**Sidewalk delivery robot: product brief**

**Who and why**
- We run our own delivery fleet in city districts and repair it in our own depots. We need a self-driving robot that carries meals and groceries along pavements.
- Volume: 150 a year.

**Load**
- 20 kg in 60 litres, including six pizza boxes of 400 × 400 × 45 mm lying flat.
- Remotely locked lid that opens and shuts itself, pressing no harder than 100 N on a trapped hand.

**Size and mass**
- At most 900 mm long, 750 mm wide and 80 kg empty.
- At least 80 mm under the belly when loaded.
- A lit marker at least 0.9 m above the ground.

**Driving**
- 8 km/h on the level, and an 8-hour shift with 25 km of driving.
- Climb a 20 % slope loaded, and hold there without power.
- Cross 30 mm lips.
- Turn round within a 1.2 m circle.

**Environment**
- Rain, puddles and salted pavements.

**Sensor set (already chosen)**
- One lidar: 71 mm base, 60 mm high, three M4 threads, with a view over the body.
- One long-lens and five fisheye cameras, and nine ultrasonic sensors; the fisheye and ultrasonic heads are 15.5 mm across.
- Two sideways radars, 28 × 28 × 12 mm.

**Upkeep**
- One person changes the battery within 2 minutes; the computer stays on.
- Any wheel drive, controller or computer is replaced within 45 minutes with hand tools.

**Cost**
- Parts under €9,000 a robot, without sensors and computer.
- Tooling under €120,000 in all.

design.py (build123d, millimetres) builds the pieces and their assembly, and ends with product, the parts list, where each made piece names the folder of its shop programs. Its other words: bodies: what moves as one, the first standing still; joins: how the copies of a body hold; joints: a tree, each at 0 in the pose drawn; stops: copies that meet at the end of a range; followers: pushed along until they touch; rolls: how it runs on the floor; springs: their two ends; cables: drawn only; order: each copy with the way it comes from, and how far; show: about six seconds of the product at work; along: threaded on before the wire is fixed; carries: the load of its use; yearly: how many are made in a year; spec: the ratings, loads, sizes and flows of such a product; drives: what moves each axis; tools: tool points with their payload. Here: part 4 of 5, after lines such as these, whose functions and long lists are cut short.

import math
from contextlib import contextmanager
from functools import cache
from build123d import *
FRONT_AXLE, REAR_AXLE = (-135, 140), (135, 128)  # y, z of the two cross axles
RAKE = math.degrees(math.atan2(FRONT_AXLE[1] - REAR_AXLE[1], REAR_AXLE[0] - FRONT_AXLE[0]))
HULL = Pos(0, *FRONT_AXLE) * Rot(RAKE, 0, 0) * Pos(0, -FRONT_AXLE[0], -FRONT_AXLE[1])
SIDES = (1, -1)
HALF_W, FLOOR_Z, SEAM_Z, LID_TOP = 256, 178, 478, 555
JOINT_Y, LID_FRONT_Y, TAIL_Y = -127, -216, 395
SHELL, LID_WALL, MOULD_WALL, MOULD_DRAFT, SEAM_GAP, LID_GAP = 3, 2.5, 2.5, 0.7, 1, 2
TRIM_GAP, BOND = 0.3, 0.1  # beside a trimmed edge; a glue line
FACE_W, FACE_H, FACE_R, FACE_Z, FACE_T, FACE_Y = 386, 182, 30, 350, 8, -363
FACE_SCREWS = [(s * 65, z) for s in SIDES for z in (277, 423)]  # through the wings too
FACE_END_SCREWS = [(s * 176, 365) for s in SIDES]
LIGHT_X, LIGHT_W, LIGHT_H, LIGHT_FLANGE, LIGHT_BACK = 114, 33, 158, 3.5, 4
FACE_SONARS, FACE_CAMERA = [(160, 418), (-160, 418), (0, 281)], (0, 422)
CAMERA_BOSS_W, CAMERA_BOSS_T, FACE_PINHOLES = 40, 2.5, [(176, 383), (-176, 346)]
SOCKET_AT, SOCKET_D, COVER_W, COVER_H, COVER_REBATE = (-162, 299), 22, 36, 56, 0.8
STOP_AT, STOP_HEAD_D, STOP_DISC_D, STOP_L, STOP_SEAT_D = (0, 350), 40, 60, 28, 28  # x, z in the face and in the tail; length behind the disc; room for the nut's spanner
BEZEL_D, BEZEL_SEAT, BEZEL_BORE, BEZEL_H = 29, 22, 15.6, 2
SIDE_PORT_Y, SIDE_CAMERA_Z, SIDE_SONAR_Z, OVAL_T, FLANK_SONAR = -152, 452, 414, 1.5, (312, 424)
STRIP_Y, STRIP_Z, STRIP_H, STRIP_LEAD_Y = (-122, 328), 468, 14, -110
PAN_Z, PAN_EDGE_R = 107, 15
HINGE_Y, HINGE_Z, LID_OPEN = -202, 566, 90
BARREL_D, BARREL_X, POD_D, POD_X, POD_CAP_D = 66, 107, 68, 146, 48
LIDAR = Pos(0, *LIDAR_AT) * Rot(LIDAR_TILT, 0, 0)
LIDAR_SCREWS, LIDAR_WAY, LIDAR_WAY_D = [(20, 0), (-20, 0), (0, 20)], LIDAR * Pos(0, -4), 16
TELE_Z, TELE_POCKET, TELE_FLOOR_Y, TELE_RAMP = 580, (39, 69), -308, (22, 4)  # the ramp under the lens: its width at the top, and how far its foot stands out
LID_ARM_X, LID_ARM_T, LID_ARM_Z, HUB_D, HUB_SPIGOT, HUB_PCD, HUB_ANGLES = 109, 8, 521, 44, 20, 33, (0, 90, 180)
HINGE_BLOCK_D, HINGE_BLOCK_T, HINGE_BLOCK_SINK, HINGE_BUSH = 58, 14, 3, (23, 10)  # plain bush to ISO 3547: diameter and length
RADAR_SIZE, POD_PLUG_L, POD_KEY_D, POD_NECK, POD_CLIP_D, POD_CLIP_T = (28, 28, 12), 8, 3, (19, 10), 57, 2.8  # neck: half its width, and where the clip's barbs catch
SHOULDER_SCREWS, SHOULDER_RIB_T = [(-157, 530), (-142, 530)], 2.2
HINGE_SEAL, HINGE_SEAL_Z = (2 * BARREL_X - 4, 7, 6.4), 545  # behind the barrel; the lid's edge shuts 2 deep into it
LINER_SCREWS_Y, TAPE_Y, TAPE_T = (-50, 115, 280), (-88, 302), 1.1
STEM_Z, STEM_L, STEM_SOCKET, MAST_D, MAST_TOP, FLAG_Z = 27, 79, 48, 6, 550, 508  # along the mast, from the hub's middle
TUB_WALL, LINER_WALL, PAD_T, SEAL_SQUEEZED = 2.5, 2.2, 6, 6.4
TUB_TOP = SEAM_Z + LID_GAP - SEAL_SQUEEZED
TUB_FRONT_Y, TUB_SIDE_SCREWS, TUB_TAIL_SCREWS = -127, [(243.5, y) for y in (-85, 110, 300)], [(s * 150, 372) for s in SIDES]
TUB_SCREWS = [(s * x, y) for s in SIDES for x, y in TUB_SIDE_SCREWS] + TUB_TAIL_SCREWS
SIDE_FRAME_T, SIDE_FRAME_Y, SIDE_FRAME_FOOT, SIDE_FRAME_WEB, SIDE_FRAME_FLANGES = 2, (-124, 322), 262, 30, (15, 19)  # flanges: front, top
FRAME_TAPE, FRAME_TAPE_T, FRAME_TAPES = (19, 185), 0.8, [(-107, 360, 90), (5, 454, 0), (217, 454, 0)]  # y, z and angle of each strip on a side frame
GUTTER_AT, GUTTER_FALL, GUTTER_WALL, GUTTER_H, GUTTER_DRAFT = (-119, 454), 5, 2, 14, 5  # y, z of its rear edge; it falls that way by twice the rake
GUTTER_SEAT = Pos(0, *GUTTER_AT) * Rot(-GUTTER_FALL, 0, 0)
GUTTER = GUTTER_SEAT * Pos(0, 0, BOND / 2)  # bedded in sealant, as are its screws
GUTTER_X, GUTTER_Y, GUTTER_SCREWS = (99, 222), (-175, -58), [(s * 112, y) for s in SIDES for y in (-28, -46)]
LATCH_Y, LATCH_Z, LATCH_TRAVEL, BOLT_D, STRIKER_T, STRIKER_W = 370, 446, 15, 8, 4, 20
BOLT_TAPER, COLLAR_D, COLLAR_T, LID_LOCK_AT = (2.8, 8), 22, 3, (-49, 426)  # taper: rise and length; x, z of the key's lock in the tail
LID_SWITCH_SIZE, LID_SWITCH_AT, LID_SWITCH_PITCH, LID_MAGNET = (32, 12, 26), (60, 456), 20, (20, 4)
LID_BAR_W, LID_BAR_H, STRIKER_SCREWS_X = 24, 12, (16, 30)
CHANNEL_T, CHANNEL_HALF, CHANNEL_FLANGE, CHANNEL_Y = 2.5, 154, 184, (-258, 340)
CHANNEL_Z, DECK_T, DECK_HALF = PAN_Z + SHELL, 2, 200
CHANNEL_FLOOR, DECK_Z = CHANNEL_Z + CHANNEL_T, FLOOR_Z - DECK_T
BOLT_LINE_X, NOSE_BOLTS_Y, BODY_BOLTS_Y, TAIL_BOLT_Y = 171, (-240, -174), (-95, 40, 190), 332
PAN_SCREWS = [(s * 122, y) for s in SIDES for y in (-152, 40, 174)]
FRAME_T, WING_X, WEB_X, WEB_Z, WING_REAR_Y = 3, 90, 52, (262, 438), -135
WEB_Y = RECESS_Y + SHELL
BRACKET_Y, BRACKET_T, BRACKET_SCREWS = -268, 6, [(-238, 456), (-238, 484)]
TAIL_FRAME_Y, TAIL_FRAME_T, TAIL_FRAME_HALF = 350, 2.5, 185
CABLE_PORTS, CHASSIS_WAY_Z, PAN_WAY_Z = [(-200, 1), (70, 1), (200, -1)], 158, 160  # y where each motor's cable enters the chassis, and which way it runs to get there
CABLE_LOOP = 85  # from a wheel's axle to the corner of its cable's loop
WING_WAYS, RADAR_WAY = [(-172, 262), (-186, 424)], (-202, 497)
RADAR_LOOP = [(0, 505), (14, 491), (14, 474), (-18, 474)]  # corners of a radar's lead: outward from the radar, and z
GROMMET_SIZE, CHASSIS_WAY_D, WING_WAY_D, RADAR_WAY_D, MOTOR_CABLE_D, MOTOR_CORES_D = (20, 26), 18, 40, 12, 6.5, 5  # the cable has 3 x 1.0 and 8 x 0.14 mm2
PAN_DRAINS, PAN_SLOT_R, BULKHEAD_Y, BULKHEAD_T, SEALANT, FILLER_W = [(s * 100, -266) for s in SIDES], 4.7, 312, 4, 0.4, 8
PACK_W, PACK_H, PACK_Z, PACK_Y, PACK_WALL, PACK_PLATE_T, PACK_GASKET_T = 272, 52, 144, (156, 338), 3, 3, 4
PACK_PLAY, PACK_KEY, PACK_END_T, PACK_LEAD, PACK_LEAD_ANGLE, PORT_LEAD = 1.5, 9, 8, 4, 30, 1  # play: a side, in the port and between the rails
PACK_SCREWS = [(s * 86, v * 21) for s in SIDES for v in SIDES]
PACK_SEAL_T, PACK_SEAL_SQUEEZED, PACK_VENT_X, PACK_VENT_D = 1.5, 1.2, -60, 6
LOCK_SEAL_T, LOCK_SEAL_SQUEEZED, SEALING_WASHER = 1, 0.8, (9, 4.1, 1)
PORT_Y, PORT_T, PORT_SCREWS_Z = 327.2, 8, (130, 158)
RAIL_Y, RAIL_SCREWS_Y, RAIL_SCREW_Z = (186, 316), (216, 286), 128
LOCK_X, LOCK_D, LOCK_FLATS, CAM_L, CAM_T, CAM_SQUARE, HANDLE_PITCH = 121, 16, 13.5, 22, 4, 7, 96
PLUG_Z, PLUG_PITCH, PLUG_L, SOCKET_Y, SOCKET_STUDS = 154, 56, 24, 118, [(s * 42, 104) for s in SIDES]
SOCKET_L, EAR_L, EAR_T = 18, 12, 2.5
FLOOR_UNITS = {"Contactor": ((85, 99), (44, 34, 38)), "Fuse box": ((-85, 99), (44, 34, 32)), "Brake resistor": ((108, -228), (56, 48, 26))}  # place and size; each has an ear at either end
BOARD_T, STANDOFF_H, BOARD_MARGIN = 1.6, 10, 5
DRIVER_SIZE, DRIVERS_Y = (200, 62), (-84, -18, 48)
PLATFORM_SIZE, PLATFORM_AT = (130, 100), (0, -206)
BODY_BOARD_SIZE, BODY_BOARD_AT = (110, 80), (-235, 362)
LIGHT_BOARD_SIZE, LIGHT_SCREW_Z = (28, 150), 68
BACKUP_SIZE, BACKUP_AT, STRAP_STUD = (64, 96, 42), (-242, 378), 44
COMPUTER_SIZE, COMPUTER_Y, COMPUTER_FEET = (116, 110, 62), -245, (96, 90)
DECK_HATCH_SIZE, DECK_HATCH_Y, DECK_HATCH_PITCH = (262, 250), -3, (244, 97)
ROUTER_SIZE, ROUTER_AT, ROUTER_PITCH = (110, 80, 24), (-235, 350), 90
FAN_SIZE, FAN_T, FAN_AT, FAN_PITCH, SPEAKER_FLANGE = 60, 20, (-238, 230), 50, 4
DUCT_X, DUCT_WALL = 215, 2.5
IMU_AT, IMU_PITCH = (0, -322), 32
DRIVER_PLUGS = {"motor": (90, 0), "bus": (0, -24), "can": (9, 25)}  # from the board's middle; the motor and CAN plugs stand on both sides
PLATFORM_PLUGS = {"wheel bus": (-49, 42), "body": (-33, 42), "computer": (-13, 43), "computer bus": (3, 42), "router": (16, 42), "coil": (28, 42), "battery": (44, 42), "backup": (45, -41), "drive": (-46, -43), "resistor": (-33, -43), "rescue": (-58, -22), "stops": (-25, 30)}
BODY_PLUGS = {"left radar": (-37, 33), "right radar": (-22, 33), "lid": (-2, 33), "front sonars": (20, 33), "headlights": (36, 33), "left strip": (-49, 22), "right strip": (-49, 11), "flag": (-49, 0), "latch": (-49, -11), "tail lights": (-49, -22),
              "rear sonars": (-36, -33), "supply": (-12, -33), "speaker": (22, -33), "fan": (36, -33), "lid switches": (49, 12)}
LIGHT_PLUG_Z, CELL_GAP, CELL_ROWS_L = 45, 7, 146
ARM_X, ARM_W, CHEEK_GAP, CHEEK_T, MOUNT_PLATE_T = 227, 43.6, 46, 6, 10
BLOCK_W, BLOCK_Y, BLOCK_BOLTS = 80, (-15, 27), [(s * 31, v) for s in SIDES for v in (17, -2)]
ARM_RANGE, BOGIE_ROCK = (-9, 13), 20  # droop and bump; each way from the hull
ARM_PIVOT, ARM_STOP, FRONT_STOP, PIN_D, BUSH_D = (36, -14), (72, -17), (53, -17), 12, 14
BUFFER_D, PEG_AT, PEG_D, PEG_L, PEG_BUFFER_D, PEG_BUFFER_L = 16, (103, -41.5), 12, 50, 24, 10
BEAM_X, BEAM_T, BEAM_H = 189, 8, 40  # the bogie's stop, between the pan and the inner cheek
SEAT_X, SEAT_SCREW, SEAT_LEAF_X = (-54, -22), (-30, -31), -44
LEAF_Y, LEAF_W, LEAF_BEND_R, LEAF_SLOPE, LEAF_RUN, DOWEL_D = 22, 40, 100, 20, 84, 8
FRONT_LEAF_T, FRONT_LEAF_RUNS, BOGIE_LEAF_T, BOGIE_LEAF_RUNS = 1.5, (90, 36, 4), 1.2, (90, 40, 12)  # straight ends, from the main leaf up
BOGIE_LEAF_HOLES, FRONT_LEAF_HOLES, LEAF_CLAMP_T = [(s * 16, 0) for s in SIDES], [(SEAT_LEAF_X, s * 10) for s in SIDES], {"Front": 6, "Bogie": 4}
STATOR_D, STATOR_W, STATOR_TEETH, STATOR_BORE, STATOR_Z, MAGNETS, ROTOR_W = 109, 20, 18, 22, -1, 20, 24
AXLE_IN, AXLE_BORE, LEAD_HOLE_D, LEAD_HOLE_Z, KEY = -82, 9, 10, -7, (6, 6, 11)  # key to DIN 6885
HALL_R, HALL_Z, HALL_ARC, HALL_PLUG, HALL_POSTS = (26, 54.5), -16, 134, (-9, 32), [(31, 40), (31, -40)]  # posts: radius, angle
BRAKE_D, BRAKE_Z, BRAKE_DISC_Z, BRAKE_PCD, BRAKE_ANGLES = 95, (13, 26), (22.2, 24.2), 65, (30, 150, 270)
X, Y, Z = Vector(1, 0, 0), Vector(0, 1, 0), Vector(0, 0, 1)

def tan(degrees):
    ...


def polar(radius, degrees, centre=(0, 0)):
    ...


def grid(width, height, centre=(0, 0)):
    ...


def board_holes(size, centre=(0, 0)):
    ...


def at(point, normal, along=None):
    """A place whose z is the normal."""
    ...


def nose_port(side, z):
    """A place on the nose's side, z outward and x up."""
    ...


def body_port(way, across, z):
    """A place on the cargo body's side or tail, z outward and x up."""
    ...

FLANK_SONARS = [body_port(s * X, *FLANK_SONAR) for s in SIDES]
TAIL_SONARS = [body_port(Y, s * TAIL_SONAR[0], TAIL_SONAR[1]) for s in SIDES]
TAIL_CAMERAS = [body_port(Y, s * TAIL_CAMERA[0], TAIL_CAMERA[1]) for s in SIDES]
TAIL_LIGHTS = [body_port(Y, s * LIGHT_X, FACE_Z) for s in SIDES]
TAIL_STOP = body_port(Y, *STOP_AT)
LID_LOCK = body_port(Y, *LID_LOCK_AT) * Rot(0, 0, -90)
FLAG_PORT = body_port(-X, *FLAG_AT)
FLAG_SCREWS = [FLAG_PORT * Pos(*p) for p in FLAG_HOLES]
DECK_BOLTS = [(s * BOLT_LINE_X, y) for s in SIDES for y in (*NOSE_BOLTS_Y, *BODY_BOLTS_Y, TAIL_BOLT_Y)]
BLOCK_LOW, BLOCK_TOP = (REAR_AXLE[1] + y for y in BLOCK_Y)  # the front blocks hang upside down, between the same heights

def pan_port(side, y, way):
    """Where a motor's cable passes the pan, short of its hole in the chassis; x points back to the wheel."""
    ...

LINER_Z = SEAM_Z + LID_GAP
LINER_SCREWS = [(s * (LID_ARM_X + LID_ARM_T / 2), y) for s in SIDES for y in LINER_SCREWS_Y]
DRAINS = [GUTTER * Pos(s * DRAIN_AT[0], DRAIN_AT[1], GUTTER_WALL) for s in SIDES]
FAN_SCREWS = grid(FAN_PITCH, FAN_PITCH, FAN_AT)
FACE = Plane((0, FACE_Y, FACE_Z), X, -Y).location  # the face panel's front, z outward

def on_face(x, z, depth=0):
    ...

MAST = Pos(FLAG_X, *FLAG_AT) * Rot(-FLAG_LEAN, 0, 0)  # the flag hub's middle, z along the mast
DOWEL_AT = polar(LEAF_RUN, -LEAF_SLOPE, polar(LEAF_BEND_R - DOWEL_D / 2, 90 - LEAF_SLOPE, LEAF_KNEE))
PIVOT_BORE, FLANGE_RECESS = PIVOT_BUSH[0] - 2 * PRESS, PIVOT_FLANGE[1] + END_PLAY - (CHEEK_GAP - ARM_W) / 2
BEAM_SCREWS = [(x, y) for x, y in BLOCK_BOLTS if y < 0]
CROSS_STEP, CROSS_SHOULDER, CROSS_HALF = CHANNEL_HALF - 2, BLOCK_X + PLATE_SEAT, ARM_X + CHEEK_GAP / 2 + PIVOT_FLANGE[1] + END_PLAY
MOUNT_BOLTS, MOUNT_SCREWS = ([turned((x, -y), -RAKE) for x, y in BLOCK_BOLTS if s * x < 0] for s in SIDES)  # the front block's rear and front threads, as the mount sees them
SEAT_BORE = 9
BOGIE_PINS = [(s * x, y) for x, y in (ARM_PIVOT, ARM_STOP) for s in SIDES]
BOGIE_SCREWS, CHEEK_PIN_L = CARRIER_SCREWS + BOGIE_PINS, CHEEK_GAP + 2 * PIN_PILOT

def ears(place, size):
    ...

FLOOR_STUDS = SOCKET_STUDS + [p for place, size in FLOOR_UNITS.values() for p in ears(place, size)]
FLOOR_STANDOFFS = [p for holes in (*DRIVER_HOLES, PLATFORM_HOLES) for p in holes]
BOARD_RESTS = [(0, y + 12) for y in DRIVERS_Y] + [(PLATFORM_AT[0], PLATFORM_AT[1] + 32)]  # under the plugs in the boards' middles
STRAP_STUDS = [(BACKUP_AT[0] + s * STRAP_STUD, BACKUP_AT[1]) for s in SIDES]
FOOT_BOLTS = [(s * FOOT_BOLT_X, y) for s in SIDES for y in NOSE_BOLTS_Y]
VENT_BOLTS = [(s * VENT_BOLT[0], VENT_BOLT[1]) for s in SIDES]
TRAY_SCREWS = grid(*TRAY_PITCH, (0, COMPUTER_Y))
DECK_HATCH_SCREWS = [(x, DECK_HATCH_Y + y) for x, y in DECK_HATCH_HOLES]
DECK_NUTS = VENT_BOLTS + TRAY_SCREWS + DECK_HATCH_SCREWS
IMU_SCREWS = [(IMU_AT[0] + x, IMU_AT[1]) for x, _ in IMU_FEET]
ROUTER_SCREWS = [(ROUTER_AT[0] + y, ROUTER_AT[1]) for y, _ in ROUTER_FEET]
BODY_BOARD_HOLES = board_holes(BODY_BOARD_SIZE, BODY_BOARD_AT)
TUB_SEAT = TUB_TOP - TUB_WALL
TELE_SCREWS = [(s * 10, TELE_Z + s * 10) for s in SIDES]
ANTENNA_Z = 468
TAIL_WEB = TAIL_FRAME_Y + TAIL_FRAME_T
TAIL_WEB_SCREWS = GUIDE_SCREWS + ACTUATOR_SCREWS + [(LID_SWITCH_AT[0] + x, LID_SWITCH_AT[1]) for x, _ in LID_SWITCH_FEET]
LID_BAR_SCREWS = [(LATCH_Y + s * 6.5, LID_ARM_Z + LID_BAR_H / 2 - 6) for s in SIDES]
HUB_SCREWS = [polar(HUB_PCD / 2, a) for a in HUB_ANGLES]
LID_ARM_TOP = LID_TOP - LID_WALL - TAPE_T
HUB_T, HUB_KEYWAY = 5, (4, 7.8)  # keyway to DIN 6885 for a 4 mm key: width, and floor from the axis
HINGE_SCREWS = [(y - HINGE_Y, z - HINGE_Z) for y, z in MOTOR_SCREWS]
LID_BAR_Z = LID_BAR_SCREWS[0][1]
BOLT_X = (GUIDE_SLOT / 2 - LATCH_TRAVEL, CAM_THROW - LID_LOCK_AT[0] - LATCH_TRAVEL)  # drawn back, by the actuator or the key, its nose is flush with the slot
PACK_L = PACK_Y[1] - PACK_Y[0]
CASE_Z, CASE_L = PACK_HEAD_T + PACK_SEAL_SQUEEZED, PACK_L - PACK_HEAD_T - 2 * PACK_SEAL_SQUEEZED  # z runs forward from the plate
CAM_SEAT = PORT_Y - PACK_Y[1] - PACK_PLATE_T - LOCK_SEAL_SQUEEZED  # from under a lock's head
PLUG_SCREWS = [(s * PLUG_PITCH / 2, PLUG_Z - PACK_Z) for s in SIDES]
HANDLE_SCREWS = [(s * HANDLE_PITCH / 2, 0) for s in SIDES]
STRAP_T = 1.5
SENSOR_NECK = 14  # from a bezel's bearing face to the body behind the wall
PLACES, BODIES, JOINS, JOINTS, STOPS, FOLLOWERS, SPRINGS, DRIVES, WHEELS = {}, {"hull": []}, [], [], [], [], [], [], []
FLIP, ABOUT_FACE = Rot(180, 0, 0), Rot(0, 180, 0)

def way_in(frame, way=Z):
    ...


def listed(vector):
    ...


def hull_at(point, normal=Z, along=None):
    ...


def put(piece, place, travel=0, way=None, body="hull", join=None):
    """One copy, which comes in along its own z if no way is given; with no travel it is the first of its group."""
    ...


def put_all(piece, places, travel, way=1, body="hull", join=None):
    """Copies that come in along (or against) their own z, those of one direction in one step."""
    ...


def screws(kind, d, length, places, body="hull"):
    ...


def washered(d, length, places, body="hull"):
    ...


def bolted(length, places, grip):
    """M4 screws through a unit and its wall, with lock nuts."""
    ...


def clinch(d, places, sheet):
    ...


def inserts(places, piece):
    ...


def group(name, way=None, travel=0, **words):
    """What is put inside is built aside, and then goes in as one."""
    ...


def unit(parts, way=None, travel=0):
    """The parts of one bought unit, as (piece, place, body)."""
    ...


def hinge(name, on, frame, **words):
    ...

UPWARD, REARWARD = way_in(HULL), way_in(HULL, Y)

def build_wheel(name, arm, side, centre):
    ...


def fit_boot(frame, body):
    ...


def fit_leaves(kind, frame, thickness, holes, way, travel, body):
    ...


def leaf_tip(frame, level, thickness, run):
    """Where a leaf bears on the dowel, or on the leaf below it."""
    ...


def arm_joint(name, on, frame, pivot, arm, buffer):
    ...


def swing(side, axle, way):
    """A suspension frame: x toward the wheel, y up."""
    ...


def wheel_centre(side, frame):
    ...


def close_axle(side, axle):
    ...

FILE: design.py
def build_front(side, label):
    name, frame, out, half = f"{label} front arm", swing(side, FRONT_AXLE, -1), side * X, CHEEK_GAP / 2
    across = lambda point, z: frame * Pos(*point) * at((0, 0, -side * z), -side * Z)  # z outward from the arm's middle
    with group(f"{label} mount", out, 70):
        mount = put("Mount plate", frame * Pos(0, 0, side * (half + MOUNT_PLATE_T / 2) - MOUNT_PLATE_T / 2))
        pin = put("Stop pin", across(FRONT_STOP, -half - MOUNT_PLATE_T), 12, join=(mount, "press"))
        buffer = put("Stop buffer", across(FRONT_STOP, 1 - half), 50, join=(pin, "press"))
    screws("Countersunk", 8, 25, [across(p, -half) for p in MOUNT_SCREWS])
    put("Spring seat", frame, 20, out)
    screws("Cap", 8, 65, [across(p, half - SEAT_BORE) for p in MOUNT_BOLTS])
    with group(name, out, 55):
        arm = put("Front arm", frame, body=name)
        put_all("Pivot bush", [frame * at((0, 0, s * (ARM_W / 2 - FLANGE_RECESS)), s * Z) for s in SIDES], 18, body=name, join=(arm, "press"))
        put("Leaf dowel", frame * Pos(*DOWEL_AT, -20), 45, body=name, join=(arm, "press"))
    leaves = fit_leaves("Front", frame, FRONT_LEAF_T, FRONT_LEAF_HOLES, Z, 20, "hull")
    put(f"{label.title()} mount cheek", frame * (ABOUT_FACE if side > 0 else Pos()) * Pos(0, 0, half), 12)
    screws("Countersunk", 6, 16, [across(p, half + CHEEK_T) for p in (FRONT_STOP, SEAT_SCREW)])
    close_axle(side, FRONT_AXLE)
    fit_boot(frame, name)
    arm_joint(name, "hull", frame, (0, 0), arm, buffer)
    for level, (leaf_copy, run) in enumerate(zip(leaves, FRONT_LEAF_RUNS)):  # the upper leaves bear on the leaf below, and only through it on the arm
        heel = frame * Pos(SEAT_X[0], LEAF_Y + level * FRONT_LEAF_T)
        SPRINGS.append({"copy": leaf_copy, "from": ["hull", listed(heel.position)], "to": [name, leaf_tip(frame, level, FRONT_LEAF_T, run)]})
    build_wheel(f"{label} front wheel", name, side, wheel_centre(side, frame))


def build_bogie(side, label):
    name, half = f"{label} bogie", CHEEK_GAP / 2
    frame, arms = swing(side, REAR_AXLE, side), {f"{label} middle": swing(side, REAR_AXLE, -1), f"{label} rear": swing(side, REAR_AXLE, 1)}
    beam_at, buffers = hull_at((side * BEAM_X, *REAR_AXLE), side * X, side * Y), []
    beam = put("Stop beam", beam_at, 70)
    screws("Countersunk", 8, 20, [beam_at * Pos(*p, BEAM_T) for p in BEAM_SCREWS])
    put("Axle spacer", hull_at((side * CROSS_SHOULDER, *REAR_AXLE), side * X), 60)
    with group(name, side * X, 70):
        carrier = put("Carrier", frame, body=name)
        put_all("Pivot bush", [frame * at((0, 0, s * half), s * Z) for s in SIDES], 18, body=name, join=(carrier, "press"))
        inner = frame * ABOUT_FACE * Pos(0, 0, half)
        put("Bogie inner cheek", inner, 10, body=name)
        pins = put_all("Cheek pin", [frame * Pos(*p) for p in BOGIE_PINS], 10, body=name)
        stop_pins = [pins[BOGIE_PINS.index((way * side * ARM_STOP[0], ARM_STOP[1]))] for way in (-1, 1)]
        screws("Countersunk", 6, 16, [inner * Pos(*p, CHEEK_T) for p in BOGIE_SCREWS], name)
        for (wheel, arm_at), pin in zip(arms.items(), stop_pins):
            buffer = put("Stop buffer", arm_at * Pos(*ARM_STOP, 1 - half), 50, side * X, name, join=(pin, "press"))
            with group(wheel + " arm", side * X, 50):
                arm = put("Bogie arm", arm_at, body=wheel + " arm")
                put_all("Bush", [arm_at * at((*ARM_PIVOT, s * ARM_W / 2), s * Z) for s in SIDES], 14, body=wheel + " arm", join=(arm, "press"))
                put("Leaf dowel", arm_at * Pos(*DOWEL_AT, -20), 45, body=wheel + " arm", join=(arm, "press"))
                tip = at((arm_at * Pos(*PEG_AT)).position - X * side * (ARM_X - BEAM_X), side * X)
                peg = put("Stop peg", tip, 40, -side * X, wheel + " arm", join=(arm, "press"))
            arm_joint(wheel + " arm", name, arm_at, ARM_PIVOT, arm, buffer)
            buffers.append(put("Peg buffer", tip, 15, -side * X, wheel + " arm", join=(peg, "press")))
        leaves = fit_leaves("Bogie", frame, BOGIE_LEAF_T, BOGIE_LEAF_HOLES, Z, 20, name)
        put("Bogie cheek", frame * Pos(0, 0, half), 12, body=name)
        screws("Countersunk", 6, 16, [frame * Pos(*p, half + CHEEK_T) for p in BOGIE_SCREWS], name)
        for wheel, arm_at in arms.items():
            fit_boot(arm_at, wheel + " arm")
    close_axle(side, REAR_AXLE)
    rock = [round(RAKE + s * BOGIE_ROCK, 2) for s in SIDES]
    JOINTS.insert(0, {"name": name, "type": "hinge", "on": "hull", "moves": name, "at": listed(frame.position), "axis": listed(X), "range": rock[::-1]})
    STOPS.extend({"joint": name, "at": angle, "between": [buffer, beam]} for angle, buffer in zip(rock, buffers[::-1]))
    for level, (leaf_copy, run) in enumerate(zip(leaves, BOGIE_LEAF_RUNS)):  # clamped in the middle on the carrier; the upper leaves bear on the leaf below
        tips = [[wheel + " arm", leaf_tip(arm_at, level, BOGIE_LEAF_T, run)] for wheel, arm_at in arms.items()]
        SPRINGS.append({"copy": leaf_copy, "from": tips[0], "to": tips[1]})
    for wheel, arm_at in arms.items():
        build_wheel(wheel + " wheel", wheel + " arm", side, wheel_centre(side, arm_at))


def build_chassis():
    floor = lambda points, z: [HULL * Pos(*p, z) for p in points]
    wall = lambda points, x, way: [hull_at((s * x, y, z), way * s * X) for s in SIDES for y, z in points]
    chassis = put("Chassis", HULL)
    clinch(5, [place * FLIP for place in floor(DECK_BOLTS, DECK_Z - CHANNEL_T)] + floor(PAN_SCREWS, CHANNEL_FLOOR), chassis)
    put_all("Standoff", floor(FLOOR_STANDOFFS, CHANNEL_Z), 12, -1, join=(chassis, "press"))
    put_all("Stud", floor(FLOOR_STUDS, CHANNEL_Z), 14, -1, join=(chassis, "press"))
    for s in SIDES:
        put("Rail", HULL * Pos(0, sum(RAIL_Y) / 2) * Rot(0, 0, 90 - 90 * s), 30, -s * X)
    put("Battery port", hull_at((0, PORT_Y, PACK_Z), Y, -X), 20)
    screws("Button", 4, 10, wall([(y, RAIL_SCREW_Z) for y in RAIL_SCREWS_Y], CHANNEL_HALF, 1))
    screws("Button", 4, 10, wall([(PORT_Y + PORT_T / 2, z) for z in PORT_SCREWS_Z], CHANNEL_HALF, 1))
    put_all("Chassis grommet", wall([(y, CHASSIS_WAY_Z) for y, _ in CABLE_PORTS], CHANNEL_HALF, 1), 8, join=(chassis, "snap"))
    for (y, z), way, block in ((FRONT_AXLE, -1, "Axle block"), (REAR_AXLE, 1, "Bogie block")):
        axle = put("Cross axle", hull_at((0, y, z), X), 460)
        for s in SIDES:
            seat = put(block, hull_at((s * CHANNEL_HALF, y, z), s * X, way * s * Y), 100, join=(axle, "glue"))  # retaining compound, with the axle centred
            put("Slot filler", HULL * Pos(s * (CHANNEL_FLANGE - FILLER_W / 2), y, BLOCK_TOP), 30, s * X, join=(seat, "glue"))  # it shuts the pan's slot over the block
        screws("Cap", 8, 20, wall([(y + a, z + way * b) for a, b in BLOCK_BOLTS], CHANNEL_HALF - CHANNEL_T, -1))
    for side, label in zip(SIDES, ("left", "right")):
        build_front(side, label)
        build_bogie(side, label)
    top = CHANNEL_Z + STANDOFF_H
    put_all("Board rest", [place * FLIP for place in floor(BOARD_RESTS, CHANNEL_FLOOR)], 70, -1, join=(chassis, "glue"))
    put_all("Wheel controller", floor([(0, y) for y in DRIVERS_Y], top), 70)
    put("Platform board", HULL * Pos(*PLATFORM_AT, top), 70)
    screws("Button", 3, 6, floor(FLOOR_STANDOFFS, top + BOARD_T))
    with group("battery socket", UPWARD, 70):
        put("Socket bracket", HULL)
        put("Pack socket", hull_at((0, SOCKET_Y, PLUG_Z), Y, X), 30, -REARWARD)
        screws("Button", 4, 8, [hull_at((x, SOCKET_Y + CHANNEL_T, PLUG_Z), Y) for x, _ in PLUG_SCREWS])
    put_all("Lock nut M4", floor(SOCKET_STUDS, CHANNEL_FLOOR + CHANNEL_T), 12)
    for name, (place, size) in FLOOR_UNITS.items():
        put(name, HULL * Pos(*place, CHANNEL_FLOOR), 70)
        put_all("Lock nut M4", floor(ears(place, size), CHANNEL_FLOOR + EAR_T), 12)
    with group("deck", UPWARD, 40):
        deck = put("Deck", HULL * Pos(0, 0, DECK_Z))
        clinch(5, [place * FLIP for place in floor(FOOT_BOLTS, DECK_Z)], deck)
        clinch(4, [place * FLIP for place in floor(DECK_NUTS, DECK_Z)], deck)
        put("Deck lip", HULL, 12, join=(deck, "glue"))
        put("Inertial unit", HULL * Pos(*IMU_AT, FLOOR_Z), 10)
        screws("Button", 4, 8, [place * FLIP for place in floor(IMU_SCREWS, DECK_Z)])
    tray = HULL * Pos(0, COMPUTER_Y, FLOOR_Z)
    with group("computer", UPWARD, 20):
        put("Computer tray", tray)
        put("Computer", tray * Pos(0, 0, DECK_T), 10)
        screws("Button", 4, 8, [tray * Pos(*p) * FLIP for p in grid(*COMPUTER_FEET)])
    screws("Button", 4, 8, floor(TRAY_SCREWS, FLOOR_Z + DECK_T))


def build_pan():
    """It goes on last, and comes off alone with its six screws. Foam tape, not drawn, closes its gaps to the blocks, the chassis, the battery's port and the deck"""
    with group("pan", -UPWARD, 180):
        pan = put("Belly pan", HULL)
        for s in SIDES:
            put("Pan bulkhead", hull_at((0, BULKHEAD_Y + s * BULKHEAD_T / 2, 0), -s * Y, s * X), 70, UPWARD, join=(pan, "glue"))
        put_all("Grommet", [HULL * pan_port(s, *port) for s in SIDES for port in CABLE_PORTS], 8, join=(pan, "snap"))
    washered(5, 10, [HULL * Pos(*p, PAN_Z) * FLIP for p in PAN_SCREWS])


def on_hinge(side, x):
    return hull_at((side * x, HINGE_Y, HINGE_Z), side * X, side * Y)


def build_tower():
    outer = WING_X + FRAME_T
    outside = lambda points, sides=SIDES: [hull_at((s * outer, y, z), s * X) for s in sides for y, z in points]
    inside = lambda s, point: hull_at((s * WING_X, *point), -s * X, Y)
    for side, label, on_wing, flange, length in zip(SIDES, ("Left", "Right"), ("Fan", "Speaker"), (FAN_T, SPEAKER_FLANGE), (30, 14)):
        with group(f"{label.lower()} wing", UPWARD, 90):
            wing = put(f"{label} wing", HULL)
            clinch(4, [HULL * GUTTER_SEAT * Pos(x, y, -FRAME_T) * FLIP for x, y in GUTTER_SCREWS if side * x > 0], wing)
            put_all("Wing grommet", outside(WING_WAYS, (side,)), 8, join=(wing, "snap"))
            put_all("Radar grommet", outside([RADAR_WAY], (side,)), 8, join=(wing, "snap"))
            if side > 0:
                put_all("Stud", [hull_at((WING_X, *p), X) for p in STRAP_STUDS], 14, -1, join=(wing, "press"))
                put("Router", inside(1, ROUTER_AT), 20)
                motor = unit([("Lid gearmotor", on_hinge(1, WING_X), "hull"), ("Lid gearmotor shaft", on_hinge(1, WING_X), "lid")], -X, 40)
            else:
                put_all("Standoff", [hull_at((-WING_X, *p), -X) for p in BODY_BOARD_HOLES], 12, -1, join=(wing, "press"))
            block = hull_at((side * outer, HINGE_Y, HINGE_Z), side * X, Y)
            with group(f"{label.lower()} hinge bearing", side * X, 35):
                bearing = put("Hinge bearing", block)
                put("Hinge bush", block * Pos(0, 0, HINGE_BLOCK_T - HINGE_BUSH[1]), 12, join=(bearing, "press"))
            seats = [block * Pos(*p, HINGE_BLOCK_T - HINGE_BLOCK_SINK) for p in HINGE_SCREWS]
            if side > 0:
                screws("Button", 4, 20, seats)
                screws("Button", 4, 10, outside(ROUTER_SCREWS, (side,)))
            else:
                bolted(20, seats, HINGE_BLOCK_T - HINGE_BLOCK_SINK + FRAME_T)
            put(on_wing, inside(side, FAN_AT), 20)
            bolted(length, [inside(side, p) * Pos(0, 0, flange) for p in FAN_SCREWS], flange + FRAME_T)
    screws("Button", 5, 12, [HULL * Pos(x, y, FLOOR_Z + FRAME_T) for x, y in FOOT_BOLTS + DECK_BOLTS if y < JOINT_Y])
    for piece in ("Backup battery", "Backup strap"):
        put(piece, hull_at((outer, *BACKUP_AT), X, Y), 50)
    put_all("Lock nut M4", [place * Pos(0, 0, STRAP_T) for place in outside(STRAP_STUDS, (1,))], 12)
    board_at = hull_at((-WING_X - STANDOFF_H, *BODY_BOARD_AT), -X, -Y)
    put("Body controller", board_at, 30)
    screws("Button", 3, 6, [board_at * Pos(*p, BOARD_T) for p in board_holes(BODY_BOARD_SIZE)])
    with group("turret", UPWARD, 170):
        with group("lidar bracket"):
            bracket = put("Lidar bracket", HULL)
            put("Long-lens camera", hull_at((0, BRACKET_Y, TELE_Z), -Y, X), 10)
            screws("Button", 3, 12, [hull_at((x, BRACKET_Y + BRACKET_T, z), Y) for x, z in TELE_SCREWS])
            put("Antenna", hull_at((0, BRACKET_Y, ANTENNA_Z), -Y, X), 10, join=(bracket, "glue"))
        housing = put("Turret housing", HULL, 160)
        unit([("Lidar", HULL * LIDAR, "hull"), ("Lidar cap", HULL * LIDAR, "hull")], way_in(HULL * LIDAR), 20)
        screws("Button", 4, 16, [HULL * LIDAR * Pos(*p, -MOULD_WALL - BOND / 2 - BRACKET_T) * FLIP for p in LIDAR_SCREWS])
        put("Turret seal", HULL, 30, -REARWARD, join=(housing, "glue"))
        lean = tan(2 * MOULD_DRAFT)
        put("Hinge seal", hull_at((0, HINGE_Y + BARREL_D / 2 + (HINGE_Z - HINGE_SEAL_Z) * lean, HINGE_SEAL_Z), (0, 1, lean), X), 10, join=(housing, "glue"))
        port = hull_at((0, TELE_FLOOR_Y, TELE_Z), -Y)
        bezel = put("Sensor bezel", port, 12, join=(housing, "glue"))
        put("Camera window", port * Pos(0, 0, -2), 12, join=(bezel, "glue"))
    screws("Button", 5, 10, outside(BRACKET_SCREWS))
    with group("gutter", [UPWARD * 10, REARWARD * 200]):
        gutter = put("Gutter", HULL * GUTTER)
        for drain in DRAINS:
            put("Drain hose", HULL * drain, 300, UPWARD, join=(gutter, "snap"))
    washered(4, 10, [HULL * GUTTER * Pos(*p, GUTTER_WALL) for p in GUTTER_SCREWS])
    # The lid's brake slips at 16 N m (27 N at the lid's edge), under the gearbox's peak, so a hand can push the lid shut. The motor lowers the lid against its weight,
    # as a generator. A shunt in its lead reads that current with its sign, and the lid turns back when it shows 3 N m less: 80 N at the seam that is nearest the hinge.
    DRIVES.append({"joint": "lid", "by": motor, "rated": 10, "peak": 20, "speed": 40, "brake": True})


def fit_sensor(piece, place, turn, skin):
    """The bezel goes in from outside and the sensor from inside; its socket is turned toward its cable."""
    bezel = put("Sensor bezel", place, 10, join=(skin, "glue"))
    put(piece, place * Rot(0, 0, turn), 25, way_in(place, -Z), join=(bezel, "glue"))  # silicone, which seals and can be cut


def fit_light(piece, place, skin):
    with group(f"{piece.lower()} {len(PLACES.get(piece, [])) + 1}", way_in(place, -Z), 20):
        put(piece, place, join=(skin, "glue"))
        board_at = place * Pos(0, 0, -LIGHT_BACK - BOARD_T)
        put("Light board", board_at, 10, way_in(place, -Z))
        screws("Button", 3, 8, [board_at * Pos(0, s * LIGHT_SCREW_Z) * FLIP for s in SIDES])


def fit_stop(outside):
    """A stop button through a wall of the shell's thickness, with a seal under its disc and its nut inside."""
    button = outside * Pos(0, 0, LOCK_SEAL_SQUEEZED)
    put("Lock seal", outside, 5)
    unit([("Stop button", button, "hull"), ("Stop button head", button, "hull")], way_in(outside), STOP_L + 5)
    put("Lock ring", outside * Pos(0, 0, -SHELL) * FLIP, STOP_L)


def build_nose():
    face = HULL * FACE
    with group("nose", -REARWARD, 280):
        nose = put("Nose", HULL)
        for label in ("Left", "Right"):
            put(f"{label} shoulder seal", HULL, 20, -UPWARD, join=(nose, "glue"))
        put("Face gasket", face * Pos(0, 0, -FACE_T), 30, join=(nose, "glue"))
        with group("face", -REARWARD, 30):
            panel = put("Face panel", face)
            inserts([face * on_face(*p, FACE_T) * FLIP for p in FACE_SCREWS + FACE_END_SCREWS], panel)
            for s in SIDES:
                fit_light("Headlight diffuser", face * on_face(s * LIGHT_X, FACE_Z, FACE_T), panel)
            put("Service socket", face * on_face(*SOCKET_AT, 5), 10, REARWARD, join=(panel, "glue"))
            put("Socket cover", face * on_face(*SOCKET_AT, COVER_REBATE), 8, join=(panel, "press"))
            fit_stop(face * on_face(*STOP_AT))
        screws("Button", 4, 8, [hull_at((x, WEB_Y, z), Y) for x, z in FACE_END_SCREWS])
        for x, z in FACE_SONARS:
            fit_sensor("Sonar", face * on_face(x, z, BEZEL_H), -90 if x else 90, panel)
        boss = put("Camera boss", face * on_face(*FACE_CAMERA), 20, join=(panel, "glue"))
        fit_sensor("Fisheye camera", face * on_face(*FACE_CAMERA, -CAMERA_BOSS_T), -90, boss)
        for side in SIDES:
            oval = side_oval(side)
            cover = put("Port plate", oval, 6, join=(nose, "glue"))
            for piece, s in (("Fisheye camera", 1), ("Sonar", -1)):
                fit_sensor(piece, oval * Pos(s * (SIDE_CAMERA_Z - SIDE_SONAR_Z) / 2, 0, OVAL_T), side * 90, cover)
        with group("intake", -X, 30):
            vent, seats = put("Left vent", HULL, join=(nose, "glue")), [hull_at((DUCT_X, *p), -X) for p in FAN_SCREWS]
            inserts(seats, vent)
            put("Fan", hull_at((DUCT_X, *FAN_AT), -X, Y), 10)
            screws("Button", 4, 25, [seat * Pos(0, 0, FAN_T) for seat in seats])
        put("Right vent", HULL, 30, X, join=(nose, "glue"))
    screws("Button", 4, 12, [hull_at((x, WEB_Y + FRAME_T, z), Y) for x, z in FACE_SCREWS])
    screws("Button", 4, 10, [HULL * Pos(*p, FLOOR_Z + 4) for p in VENT_BOLTS])


def side_oval(side):
    return HULL * nose_port(side, (SIDE_CAMERA_Z + SIDE_SONAR_Z) / 2) * Pos(0, 0, BOND)


def fit_lock(name, on, outside, wall):
    """A cam lock through a wall, with a seal under its head."""
    head = outside * Pos(0, 0, LOCK_SEAL_SQUEEZED)
    put("Lock seal", outside, 5, body=on)
    lock = unit([("Lock barrel", head, on), ("Lock plug", head, name)], way_in(outside), 20)
    put("Lock ring", outside * Pos(0, 0, -wall) * FLIP, 15, body=on)
    cam = put("Lock cam", head * Pos(0, 0, CAM_SEAT - CAM_T), 5, way_in(outside, -Z), name)
    washered(4, 6, [head * Pos(0, 0, CAM_SEAT - CAM_T) * FLIP], name)
    hinge(name, on, head * FLIP, range=[0, 90], holds_by=lock)
    return cam

def build_cargo_body():
    with group("cargo body", [REARWARD * 15, UPWARD * 320]):  # foam tape, not drawn, fills its seam with the nose and beds the deck's hatch
        body, on_frame = put("Cargo body", HULL), Pos(0, 0, -SHELL - FRAME_TAPE_T)
        for side, label in zip(SIDES, ("Left", "Right")):
            with group(f"{label.lower()} side frame", -side * X, 30):
                frame = put(f"{label} side frame", HULL)
                clinch(4, [hull_at((side * x, y, TUB_SEAT - SIDE_FRAME_T), -Z) for x, y in TUB_SIDE_SCREWS], frame)
                tapes = put_all("Frame tape", [HULL * body_port(side * X, y, z) * on_frame * Rot(0, 0, a) for y, z, a in FRAME_TAPES], 10, join=(frame, "glue"))
                if label == "Right":  # as thick as the tape, so that the flag's screws draw up on metal
                    put_all("Washer M4", [HULL * place * on_frame for place in FLAG_SCREWS], 10, join=(frame, "glue"))
            JOINS.extend([tape, body, "glue"] for tape in tapes)
        for place in FLANK_SONARS + TAIL_SONARS:
            fit_sensor("Sonar", HULL * place, 180, body)
        for place in TAIL_CAMERAS:
            fit_sensor("Fisheye camera", HULL * place, 180, body)
        for place in TAIL_LIGHTS:
            fit_light("Tail light diffuser", HULL * place * Pos(0, 0, -SHELL) * Rot(0, 0, 90), body)
        put_all("Light strip", [HULL * body_port(s * X, sum(STRIP_Y) / 2, STRIP_Z) for s in SIDES], 8, join=(body, "glue"))
        fit_stop(HULL * TAIL_STOP)
        cam = fit_lock("lid lock", "hull", HULL * LID_LOCK, SHELL)  # the service key draws the bolt with no power; the lid then lifts with 41 N
        mast = HULL * MAST
        with group("flag", way_in(HULL * FLAG_PORT), 20):
            hub = put("Flag hub", mast)
            inserts([HULL * place * FLIP for place in FLAG_SCREWS], hub)
            stem = put("Flag stem", mast * Pos(0, 0, STEM_Z + 2), 20, join=(hub, "glue"))
            pole = put("Mast", mast * Pos(0, 0, MAST_FOOT), 55, join=(stem, "glue"))
            put("Flag lamp", mast * Pos(0, 0, MAST_TOP), 8, join=(pole, "glue"))
            put("Flag", mast * at((0, 0, FLAG_Z), X, Y), 60, way_in(mast), join=(pole, "glue"))
        put_all("Button screw M4x12", [HULL * place * Pos(0, 0, -SHELL - FRAME_TAPE_T - SIDE_FRAME_T) * FLIP for place in FLAG_SCREWS], 40)
    washered(5, 12, [HULL * Pos(x, y, FLOOR_Z + SHELL) for x, y in DECK_BOLTS if y in BODY_BOLTS_Y])
    latch = hull_at((0, TAIL_WEB, LATCH_Z), Y, -X)
    with group("tail frame", [-REARWARD * 60, UPWARD * 310]):
        frame = put("Tail frame", HULL)
        clinch(4, [hull_at((x, y, TUB_SEAT - TAIL_FRAME_T), -Z) for x, y in TUB_TAIL_SCREWS], frame)
        put("Latch guide", latch, 40)
        put("Lid switch", hull_at((LID_SWITCH_AT[0], TAIL_WEB, LID_SWITCH_AT[1]), Y, -X), 40)  # the bolted lid's magnet gives it 28 mT or more; it zeroes the lid's encoder
        on_bolt = lambda x: latch * at((x, 0, LATCH_Y - TAIL_WEB), X)
        with group("latch drive", -X, 40):
            drive = unit([("Latch actuator", latch, "hull"), ("Latch actuator rod", on_bolt(BOLT_X[1] + COLLAR_T), "latch")])
            collar = put("Bolt collar", on_bolt(BOLT_X[1]), 12, X, "latch")
            bolt = put("Latch bolt", on_bolt(BOLT_X[0]), 10, X, "latch")
        screws("Button", 4, 8, [hull_at((x, TAIL_FRAME_Y, z), -Y) for x, z in TAIL_WEB_SCREWS])
    screws("Button", 5, 14, [HULL * Pos(s * BOLT_LINE_X, TAIL_BOLT_Y, FLOOR_Z + SHELL + TAIL_FRAME_T) for s in SIDES])
    put("Deck hatch", HULL * Pos(0, DECK_HATCH_Y, FLOOR_Z), way=[UPWARD * 20, REARWARD * 20, UPWARD * 290])
    screws("Countersunk", 4, 8, [HULL * Pos(*p, FLOOR_Z + SHELL) for p in DECK_HATCH_SCREWS])
    # Water that passes the lid's seam stays outside the tub's seal, and runs forward into the gutter, or down inside the skin and along the dam to the sills' drains.
    put("Floor dam", HULL, way=[UPWARD * 20, REARWARD * 20, UPWARD * 290], join=(body, "glue"))
    with group("tub", UPWARD, 310):  # with the lid open and its screws out it slides up the tail frame and past the lid; the hull is then open from above
        tub = put("Cargo tub", HULL * Pos(0, 0, TUB_TOP) * ABOUT_FACE)
        put("Floor pad", HULL * Pos(0, 0, FLOOR_Z + SHELL), 12, -UPWARD, join=(tub, "glue"))
        put("Lid seal", HULL * Pos(0, 0, TUB_TOP), 12, join=(tub, "glue"))
    washered(4, 10, [HULL * Pos(*p, TUB_TOP) for p in TUB_SCREWS])
    JOINTS.append({"name": "latch", "type": "slide", "on": "hull", "moves": "latch", "at": listed(on_bolt(0).position), "axis": listed(-X), "range": [0, LATCH_TRAVEL]})
    STOPS.append({"joint": "latch", "at": LATCH_TRAVEL, "between": drive[::-1]})
    DRIVES.append({"joint": "latch", "by": drive, "rated": 20, "peak": 40, "speed": 15, "brake": False})
    FOLLOWERS.append({"joint": "latch", "between": [collar, cam], "pushed": True})
    return [bolt, collar, drive[1]]


MAST_FOOT = STEM_Z + 2 + STEM_L - STEM_SOCKET


def build_lid(bolt):
    outer = LID_ARM_X + LID_ARM_T
    with group("lid", UPWARD, 130, aside={name: listed(-X * LATCH_TRAVEL) for name in bolt}):
        put("Lid bar", HULL * Pos(0, LATCH_Y, LID_BAR_Z), body="lid")
        put("Striker", HULL * Pos(0, LATCH_Y), 10, -UPWARD, "lid")
        screws("Button", 5, 14, [hull_at((x, LATCH_Y, LID_BAR_Z - LID_BAR_H / 2 - STRIKER_T), -Z) for x in STRIKER_SCREWS_X], "lid")
        arms = [put("Lid arm", hull_at((s * (outer - LID_ARM_T / 2) - LID_ARM_T / 2, 0, 0), X, Y), 10, s * X, "lid") for s in SIDES]
        screws("Button", 4, 20, [hull_at((s * outer, *p), s * X) for s in SIDES for p in LID_BAR_SCREWS], "lid")
        for label in ("Left", "Right"):
            put(f"{label} shoulder", HULL, 90, UPWARD, "lid")
        screws("Button", 4, 10, [hull_at((s * (outer + SHOULDER_RIB_T + 0.1), *p), s * X) for s in SIDES for p in SHOULDER_SCREWS], "lid")
        tapes = [put("Mounting tape", HULL * Pos(s * (outer - LID_ARM_T / 2), sum(TAPE_Y) / 2, LID_ARM_TOP), 10, body="lid", join=(arm, "glue")) for s, arm in zip(SIDES, arms)]
        skin = put("Lid skin", HULL, 90, body="lid")
        JOINS.extend([skin, tape, "glue"] for tape in tapes)
        liner = put("Lid liner", HULL * Pos(0, 0, LINER_Z), 90, -UPWARD, "lid")
        put("Lid magnet", hull_at((LID_SWITCH_AT[0], LATCH_Y, LINER_Z), -Z), 8, body="lid", join=(liner, "glue"))
        washered(4, 10, [hull_at((*p, LID_ARM_Z - LINER_WALL), -Z) for p in LINER_SCREWS], "lid")
    for side, hub in zip(SIDES, ("Drive hub", "Idler hub")):
        put(hub, on_hinge(side, outer), 80, body="lid")
        screws("Countersunk", 5, 12, [on_hinge(side, outer) * Pos(*p, HUB_T) for p in HUB_SCREWS], "lid")
        with group(f"radar {len(PLACES.get('Radar', [])) + 1}", side * X, 25):
            cap = put("Pod cap", on_hinge(side, POD_X), body="lid")
            put("Radar", on_hinge(side, POD_X - 0.5) * ABOUT_FACE, 12, body="lid", join=(cap, "glue"))
        put("Pod clip", on_hinge(side, POD_X - MOULD_WALL - POD_CLIP_T), 45, -UPWARD, "lid", join=(cap, "snap"))  # with the lid open
    hinge("lid", "hull", on_hinge(1, 0), range=[0, LID_OPEN], after={"latch": LATCH_TRAVEL})
    STOPS.append({"joint": "lid", "at": LID_OPEN, "between": [arms[0], "Hinge bearing-1"]})


def sealed_screws(length, places):
    put_all("Sealing washer", places, 4, body="battery")
    screws("Button", 4, length, [place * Pos(0, 0, SEALING_WASHER[2]) for place in places], "battery")


def build_battery():
    """A lock at each end, keyed alike. Their cams point apart and their nuts stand behind the plate, so that the locked plate stays on even with its screws out."""
    rear, hatch = hull_at((0, PACK_Y[1], PACK_Z), -Y, X), hull_at((0, PACK_Y[1], PACK_Z), Y, -X)
    locks = {name: hatch * Rot(0, 0, turn) * Pos(-LOCK_X, 0, PACK_PLATE_T) for name, turn in (("battery lock", 0), ("second battery lock", 180))}
    with group("battery", REARWARD, PACK_TRAVEL):  # it is put together, and goes in, with both locks open
        plate = put("Pack plate", hatch, body="battery")
        put("Pack gasket", hatch * Pos(0, 0, -PACK_GASKET_T), 10, -REARWARD, "battery", join=(plate, "glue"))
        put("Handle", hatch * Pos(0, 0, PACK_PLATE_T), 10, body="battery")
        sealed_screws(10, [hatch * Pos(*p) * FLIP for p in HANDLE_SCREWS])
        for name, outside in locks.items():
            fit_lock(name, "battery", outside, PACK_PLATE_T)
        put("Pack head", rear, 25, body="battery")
        put("Pack seal", rear * Pos(0, 0, CASE_Z - PACK_SEAL_T), 10, body="battery")
        with group("battery case", -REARWARD, 25):
            case = put("Pack case", rear * Pos(0, 0, CASE_Z), body="battery")
            put("Cell module", rear, PACK_L, body="battery", join=(case, "glue"))
            put("Pack seal", rear * Pos(0, 0, CASE_Z + CASE_L), 10, body="battery")
            end = rear * Pos(0, 0, PACK_L)
            with group("battery front", -REARWARD, 10):
                nose = put("Pack end", end, body="battery")
                put("Pack vent", end * Pos(PACK_VENT_X, 0, PACK_END_T), 5, body="battery", join=(nose, "glue"))
                put("Pack plug", end * Pos(0, PLUG_Z - PACK_Z, PACK_END_T), 10, body="battery", join=(nose, "glue"))  # bedded in sealant, round its screws and its leads' way
                screws("Button", 4, 14, [end * Pos(*p) * FLIP for p in PLUG_SCREWS], "battery")
            screws("Button", 4, 12, [end * Pos(*p, PACK_PLATE_T) for p in PACK_SCREWS], "battery")
        sealed_screws(40, [hatch * Pos(*p, PACK_PLATE_T) for p in PACK_SCREWS])
    JOINTS.insert(-len(locks), {"name": "battery", "type": "slide", "on": "hull", "moves": "battery", "at": listed(hatch.position), "axis": listed(REARWARD), "range": [0, PACK_TRAVEL], "comes_out": True, "after": dict.fromkeys(locks, 90)})


PACK_TRAVEL = 230


# ======== Harness
# The plugs at the cables' ends, a sealed in-line plug in each wheel's loop, and the ties that hold the runs to frame and shells are not drawn
CABLES = []
BOARD_TOP = CHANNEL_Z + STANDOFF_H + BOARD_T
BODY_BOARD_X = -WING_X - STANDOFF_H - BOARD_T
LOW_WAY, HIGH_WAY = WING_WAYS


def leg(d, corners, body="hull", frame=HULL):
    """A cable's points and directions along corners that are rounded to a little over three diameters."""
    corners = [(frame * Pos(corner)).position for corner in corners]
    ways = [(b - a).normalized() for a, b in zip(corners, corners[1:])]
    points = [(corners[0], ways[0])]
    for corner, before, after in zip(corners[1:], ways, ways[1:]):
        back = 3.3 * d * tan(before.get_angle(after) / 2)
        points += [(corner - before * back, before), (corner + after * back, after)]
    points.append((corners[-1], ways[-1]))
    return [[body, listed(point), listed(way)] for point, way in points]


def cable(d, *corners, finish="black rubber"):
    CABLES.append({"d": d, "finish": finish, "through": leg(d, corners)})


def lead(piece, number, point, way, length):
    """A socket of a copy, and the first corner in front of it."""
    place = HULL.inverse() * PLACES[piece][number - 1]
    return [(place * Pos(Vector(point) + way * out)).position for out in (0, length)]


def sonar(number, pin, length=14):
    return lead("Sonar", number, (15, 2 * pin, -18.5), X, length)


def fisheye(number, length=16):
    return lead("Fisheye camera", number, (16.5, 0, -SENSOR_NECK - 8), X, length)


def light(number, pin, length=18):
    return lead("Light board", number, (0, pin * LIGHT_PLUG_Z, 0), -Z, length)


def on_unit(name, x, z, length):
    """A terminal in the front of a unit on the chassis's floor."""
    return lead(name, 1, (x, -FLOOR_UNITS[name][1][1] / 2, z), -Y, length)


def on_platform(plug, height):
    x, y = (a + b for a, b in zip(PLATFORM_AT, PLATFORM_PLUGS[plug]))
    return [(x, y, BOARD_TOP), (x, y, height)]


def on_driver(number, plug, height, side=1):
    x, y = DRIVER_PLUGS[plug]
    return [(side * x, DRIVERS_Y[number] + y, z) for z in (BOARD_TOP, height)]


def on_body_board(plug, x):
    u, v = BODY_PLUGS[plug]
    return [(out, BODY_BOARD_AT[0] - u, BODY_BOARD_AT[1] + v) for out in (BODY_BOARD_X, x)]


def on_computer(x, way, length=20):
    return [(x, COMPUTER_Y + way * (COMPUTER_SIZE[1] / 2 + out), FLOOR_Z + 24) for out in (0, length)]


def wire_wheel(arm, side, hub, number):
    """From the stator through the hollow axle, in a loop that is long enough for a wheel that hangs in the air, aslant through the pan and the chassis, and along its wall.
    The jacket ends inside the axle, and the sleeved cores bend out through its cross hole."""
    d, (y, way), top, jacket = MOTOR_CABLE_D, CABLE_PORTS[number], DECK_Z - 12 + 4 * (number == 2), AXLE_IN + 15
    cores = [(0, 22, LEAD_HOLE_Z + 2), (0, -2, LEAD_HOLE_Z + 2), (0, -2, AXLE_IN + 45), (0, 0, jacket + 5), (0, 0, jacket)]
    CABLES.append({"d": MOTOR_CORES_D, "finish": "black rubber", "through": leg(MOTOR_CORES_D, cores, arm, hub)})
    inside = leg(d, [(0, 0, jacket), (0, 0, AXLE_IN)], arm, hub)
    tip, turn = ((HULL.inverse() * hub * Pos(0, 0, AXLE_IN - out)).position for out in (0, 33))
    loop = [tip, turn, (side * 197, tip.Y - way * CABLE_LOOP, PAN_WAY_Z + 2)]
    slant = [(pan_port(side, y, way) * Pos(out, 0, out - SHELL / 2)).position for out in (12, -7)]
    lane, plug = side * (CHANNEL_HALF - 12), on_driver(number, "motor", top, side)
    ahead = math.copysign(42, plug[0][1] - y)
    turns = [(lane, y + way * 11, CHASSIS_WAY_Z), (lane, y + ahead, top)] if ahead * way > 0 else [(lane - side * 8, y + way * 20, top - 3)]
    run = leg(d, [*loop, *slant, *turns, *plug[::-1]])
    CABLES.append({"d": d, "finish": "black rubber", "through": inside + [[arm, *point[1:]] for point in run[1:3]] + run[3:]})
    hall = [(HALL_PLUG[0] + 3, HALL_PLUG[1], HALL_Z + 1.2), (0, HALL_PLUG[1], HALL_Z + 1.2), (4, HALL_PLUG[1] - 1, STATOR_Z - STATOR_W / 2)]  # its plug opens along the board, clear of the cap's hub
    brake = [(*polar(27, 54), BRAKE_Z[0]), (*polar(25, 54), STATOR_Z + 5), (*polar(25, 54), LEAD_HOLE_Z), (6, 24, LEAD_HOLE_Z)]
    CABLES.extend({"d": size, "finish": "grey plastic", "through": leg(size, corners, arm, hub)} for size, corners in ((2, hall), (1.5, brake)))


def wire_chassis():
    red, socket_y = "red rubber", SOCKET_Y - SOCKET_L
    CABLES.append({"d": 8, "finish": red, "through": leg(8, [(0, PACK_Y[0] + CELL_GAP, PLUG_Z), (0, PACK_Y[0] - PACK_END_T, PLUG_Z)], "battery")})
    cable(8, (9, socket_y, PLUG_Z), (9, 54, PLUG_Z), *on_unit("Contactor", -18, 32, 28)[::-1], finish=red)
    cable(8, (-9, socket_y, PLUG_Z), (-14, 54, PLUG_Z), *on_unit("Fuse box", 19, 27, 28)[::-1])
    cable(8, *on_unit("Contactor", -8, 32, 8), (70, 30, 164), (-60, 30, 164), *on_unit("Fuse box", 10, 27, 8)[::-1], finish=red)
    cable(6, *on_unit("Contactor", -18, 24, 24), *on_unit("Fuse box", 10, 17, 24)[::-1], finish=red)  # the live feed of the platform board's fuse
    cable(5, *on_unit("Fuse box", -20, 27, 8), (-116, 50, 156), (-116, -110, 156), (0, -130, 170), *on_platform("battery", 166)[::-1], finish=red)
    cable(6, *on_unit("Fuse box", -20, 18, 12), (-124, 48, 156), (-124, -160, 156), *on_platform("drive", 156)[::-1], finish=red)
    cable(3, *on_unit("Contactor", 20, 20, 8), (118, 55, 156), (118, -120, 156), *on_platform("coil", 156)[::-1])
    cable(6, *on_unit("Brake resistor", -10, 16, 22), (20, -272, 150), *on_platform("resistor", 150)[::-1], finish=red)
    y, z = LOW_WAY
    cable(4, *lead("Backup battery", 1, (20, -BACKUP_SIZE[1] / 2, 28), -Y, 20), (121, y + 8, z - 2), (36, y + 8, z - 2), (28, -148, 220), (54, -156, 150), *on_platform("backup", 150)[::-1], finish=red)
    for number in range(3):
        way_out = lead("Fuse box", 1, (12 * (number - 1), -10, FLOOR_UNITS["Fuse box"][1][2]), Z, 25)
        cable(6, *way_out, *on_driver(number, "bus", 162)[::-1], finish=red)
        source = on_driver(number - 1, "can", 148) if number else on_platform("wheel bus", 156)
        cable(3, *source, *on_driver(number, "can", 148 if number else 156, -1)[::-1], finish="grey plastic")
    for plug, d, x in (("computer", 5, -16), ("computer bus", 3, 2)):
        cable(d, *on_platform(plug, 150), (x, -163, 178), *on_computer(x, 1, 27)[::-1])
    cable(5, *on_platform("body", 150), (-62, -156, 178), (-62, -156, 215), (-62, LOW_WAY[0] + 6, LOW_WAY[1] - 8), (-150, LOW_WAY[0] + 6, LOW_WAY[1] - 8), *on_body_board("supply", -150)[::-1])
    cable(3, *lead("Service socket", 1, (0, 6.5, -20), -Z, 34), (-141, -275, 285), (-141, -205, 285), (-141, y - 1, z + 1), (-53, y - 1, z + 1), (-53, -148, 215), (-53, -148, 164), *on_platform("rescue", 164)[::-1], finish=red)
    cable(3, *on_platform("router", 160), (58, -152, 168), (64, -152, 355), (ROUTER_X, -160, 372), (ROUTER_X, ROUTER_AT[0] + ROUTER_SIZE[0] / 2, 372))


ROUTER_X = WING_X - ROUTER_SIZE[2] / 2


def wire_sensors():
    blue, grey = "blue plastic", "grey plastic"
    front, rear, top = ROUTER_AT[0] - ROUTER_SIZE[0] / 2, ROUTER_AT[0] + ROUTER_SIZE[0] / 2, ROUTER_AT[1] + ROUTER_SIZE[1] / 2
    cable(5, *lead("Lidar", 1, (0, -4, 0), -Z, 40), (0, -238, 420), (ROUTER_X, -238, 420), (ROUTER_X, -238, top), finish=blue)
    cable(5, *on_computer(18, 1, 25), (18, -158, 290), (ROUTER_X, -158, 325), (ROUTER_X, rear, 325), finish=blue)
    cable(5, *lead("Service socket", 1, (0, 0, -20), -Z, 22), (-150, -332, 230), (ROUTER_X, -332, 230), (ROUTER_X, -320, 330), (ROUTER_X, front, 330), finish=blue)
    cable(4, *lead("Antenna", 1, (45, -20, 4), -Y, 33), (ROUTER_X, BRACKET_Y - 4, 415), (ROUTER_X, BRACKET_Y - 4, top))
    cable(2.5, *lead("Inertial unit", 1, (22, 0, 5), X, 18), *on_computer(40, -1, 22)[::-1], finish=grey)
    cable(3, *lead("Long-lens camera", 1, (0, 0, 0), -Z, 18), (-8, -250, 425), (10, -316, 400), *on_computer(10, -1, 16)[::-1])
    cable(3, *fisheye(1), (-10, -316, 360), *on_computer(-10, -1, 16)[::-1])
    for side, nose_camera, tail_camera in zip(SIDES, (2, 3), (4, 5)):
        cable(3, *fisheye(nose_camera, 22), (side * 150, HIGH_WAY[0], HIGH_WAY[1] + 10), (side * 36, HIGH_WAY[0], HIGH_WAY[1] + 10), *on_computer(side * 36, 1)[::-1])
        cable(3, *fisheye(tail_camera, 40), (side * 230, 358, 372), (side * 230, -150, 372), (side * 170, LOW_WAY[0] - 8, LOW_WAY[1] - 6), (side * 48, LOW_WAY[0] - 8, LOW_WAY[1] - 6), *on_computer(side * 48, 1)[::-1])
    # Sonars: one bus round the nose, one round the tail
    cable(3, *on_body_board("front sonars", -150), *sonar(5, -1, 40)[::-1], finish=grey)
    cable(3, *sonar(5, 1, 60), (-190, -320, 378), *sonar(2, -1, 25)[::-1], finish=grey)
    cable(3, *sonar(2, 1, 70), (-131, -341, 243), (-75, -341, 243), (-45, -335, 320), *sonar(3, 1, 24)[::-1], finish=grey)
    cable(3, *sonar(3, -1, 24), (45, -335, 320), (75, -341, 243), (131, -341, 243), *sonar(1, -1, 70)[::-1], finish=grey)
    cable(3, *sonar(1, 1, 25), (190, -320, 378), *sonar(4, -1, 60)[::-1], finish=grey)
    cable(3, *on_body_board("rear sonars", -160), (-230, -150, 360), (-230, 280, 360), *sonar(7, 1, 49)[::-1], finish=grey)
    cable(3, *sonar(7, -1, 70), (-230, 358, 300), (-200, 366, 250), *sonar(9, 1, 25)[::-1], finish=grey)
    cable(3, *sonar(9, -1, 25), *sonar(8, 1, 25)[::-1], finish=grey)
    cable(3, *sonar(8, -1, 25), (200, 366, 250), (230, 358, 300), *sonar(6, 1, 70)[::-1], finish=grey)
    # Radars: each lead hangs in a drip loop over the gutter, long enough to pass round the open knuckle's front wall, and rises through the wing
    for side, plug in zip(SIDES, ("left radar", "right radar")):
        x, way = side * (POD_X - 10), (HIGH_WAY[0] - 2 * side, HIGH_WAY[1] - 8)
        hanging = leg(3, [(x, HINGE_Y, HINGE_Z - 14), (x, HINGE_Y, HINGE_Z - 20)], "lid")
        loop = [(x + side * out, HINGE_Y, z) for out, z in RADAR_LOOP] + [(side * 104, *RADAR_WAY), (side * 72, *RADAR_WAY), (side * 72, *way), (-124, *way)]
        CABLES.append({"d": 3, "finish": grey, "through": hanging + leg(3, [*loop, *on_body_board(plug, -124)[::-1]])})
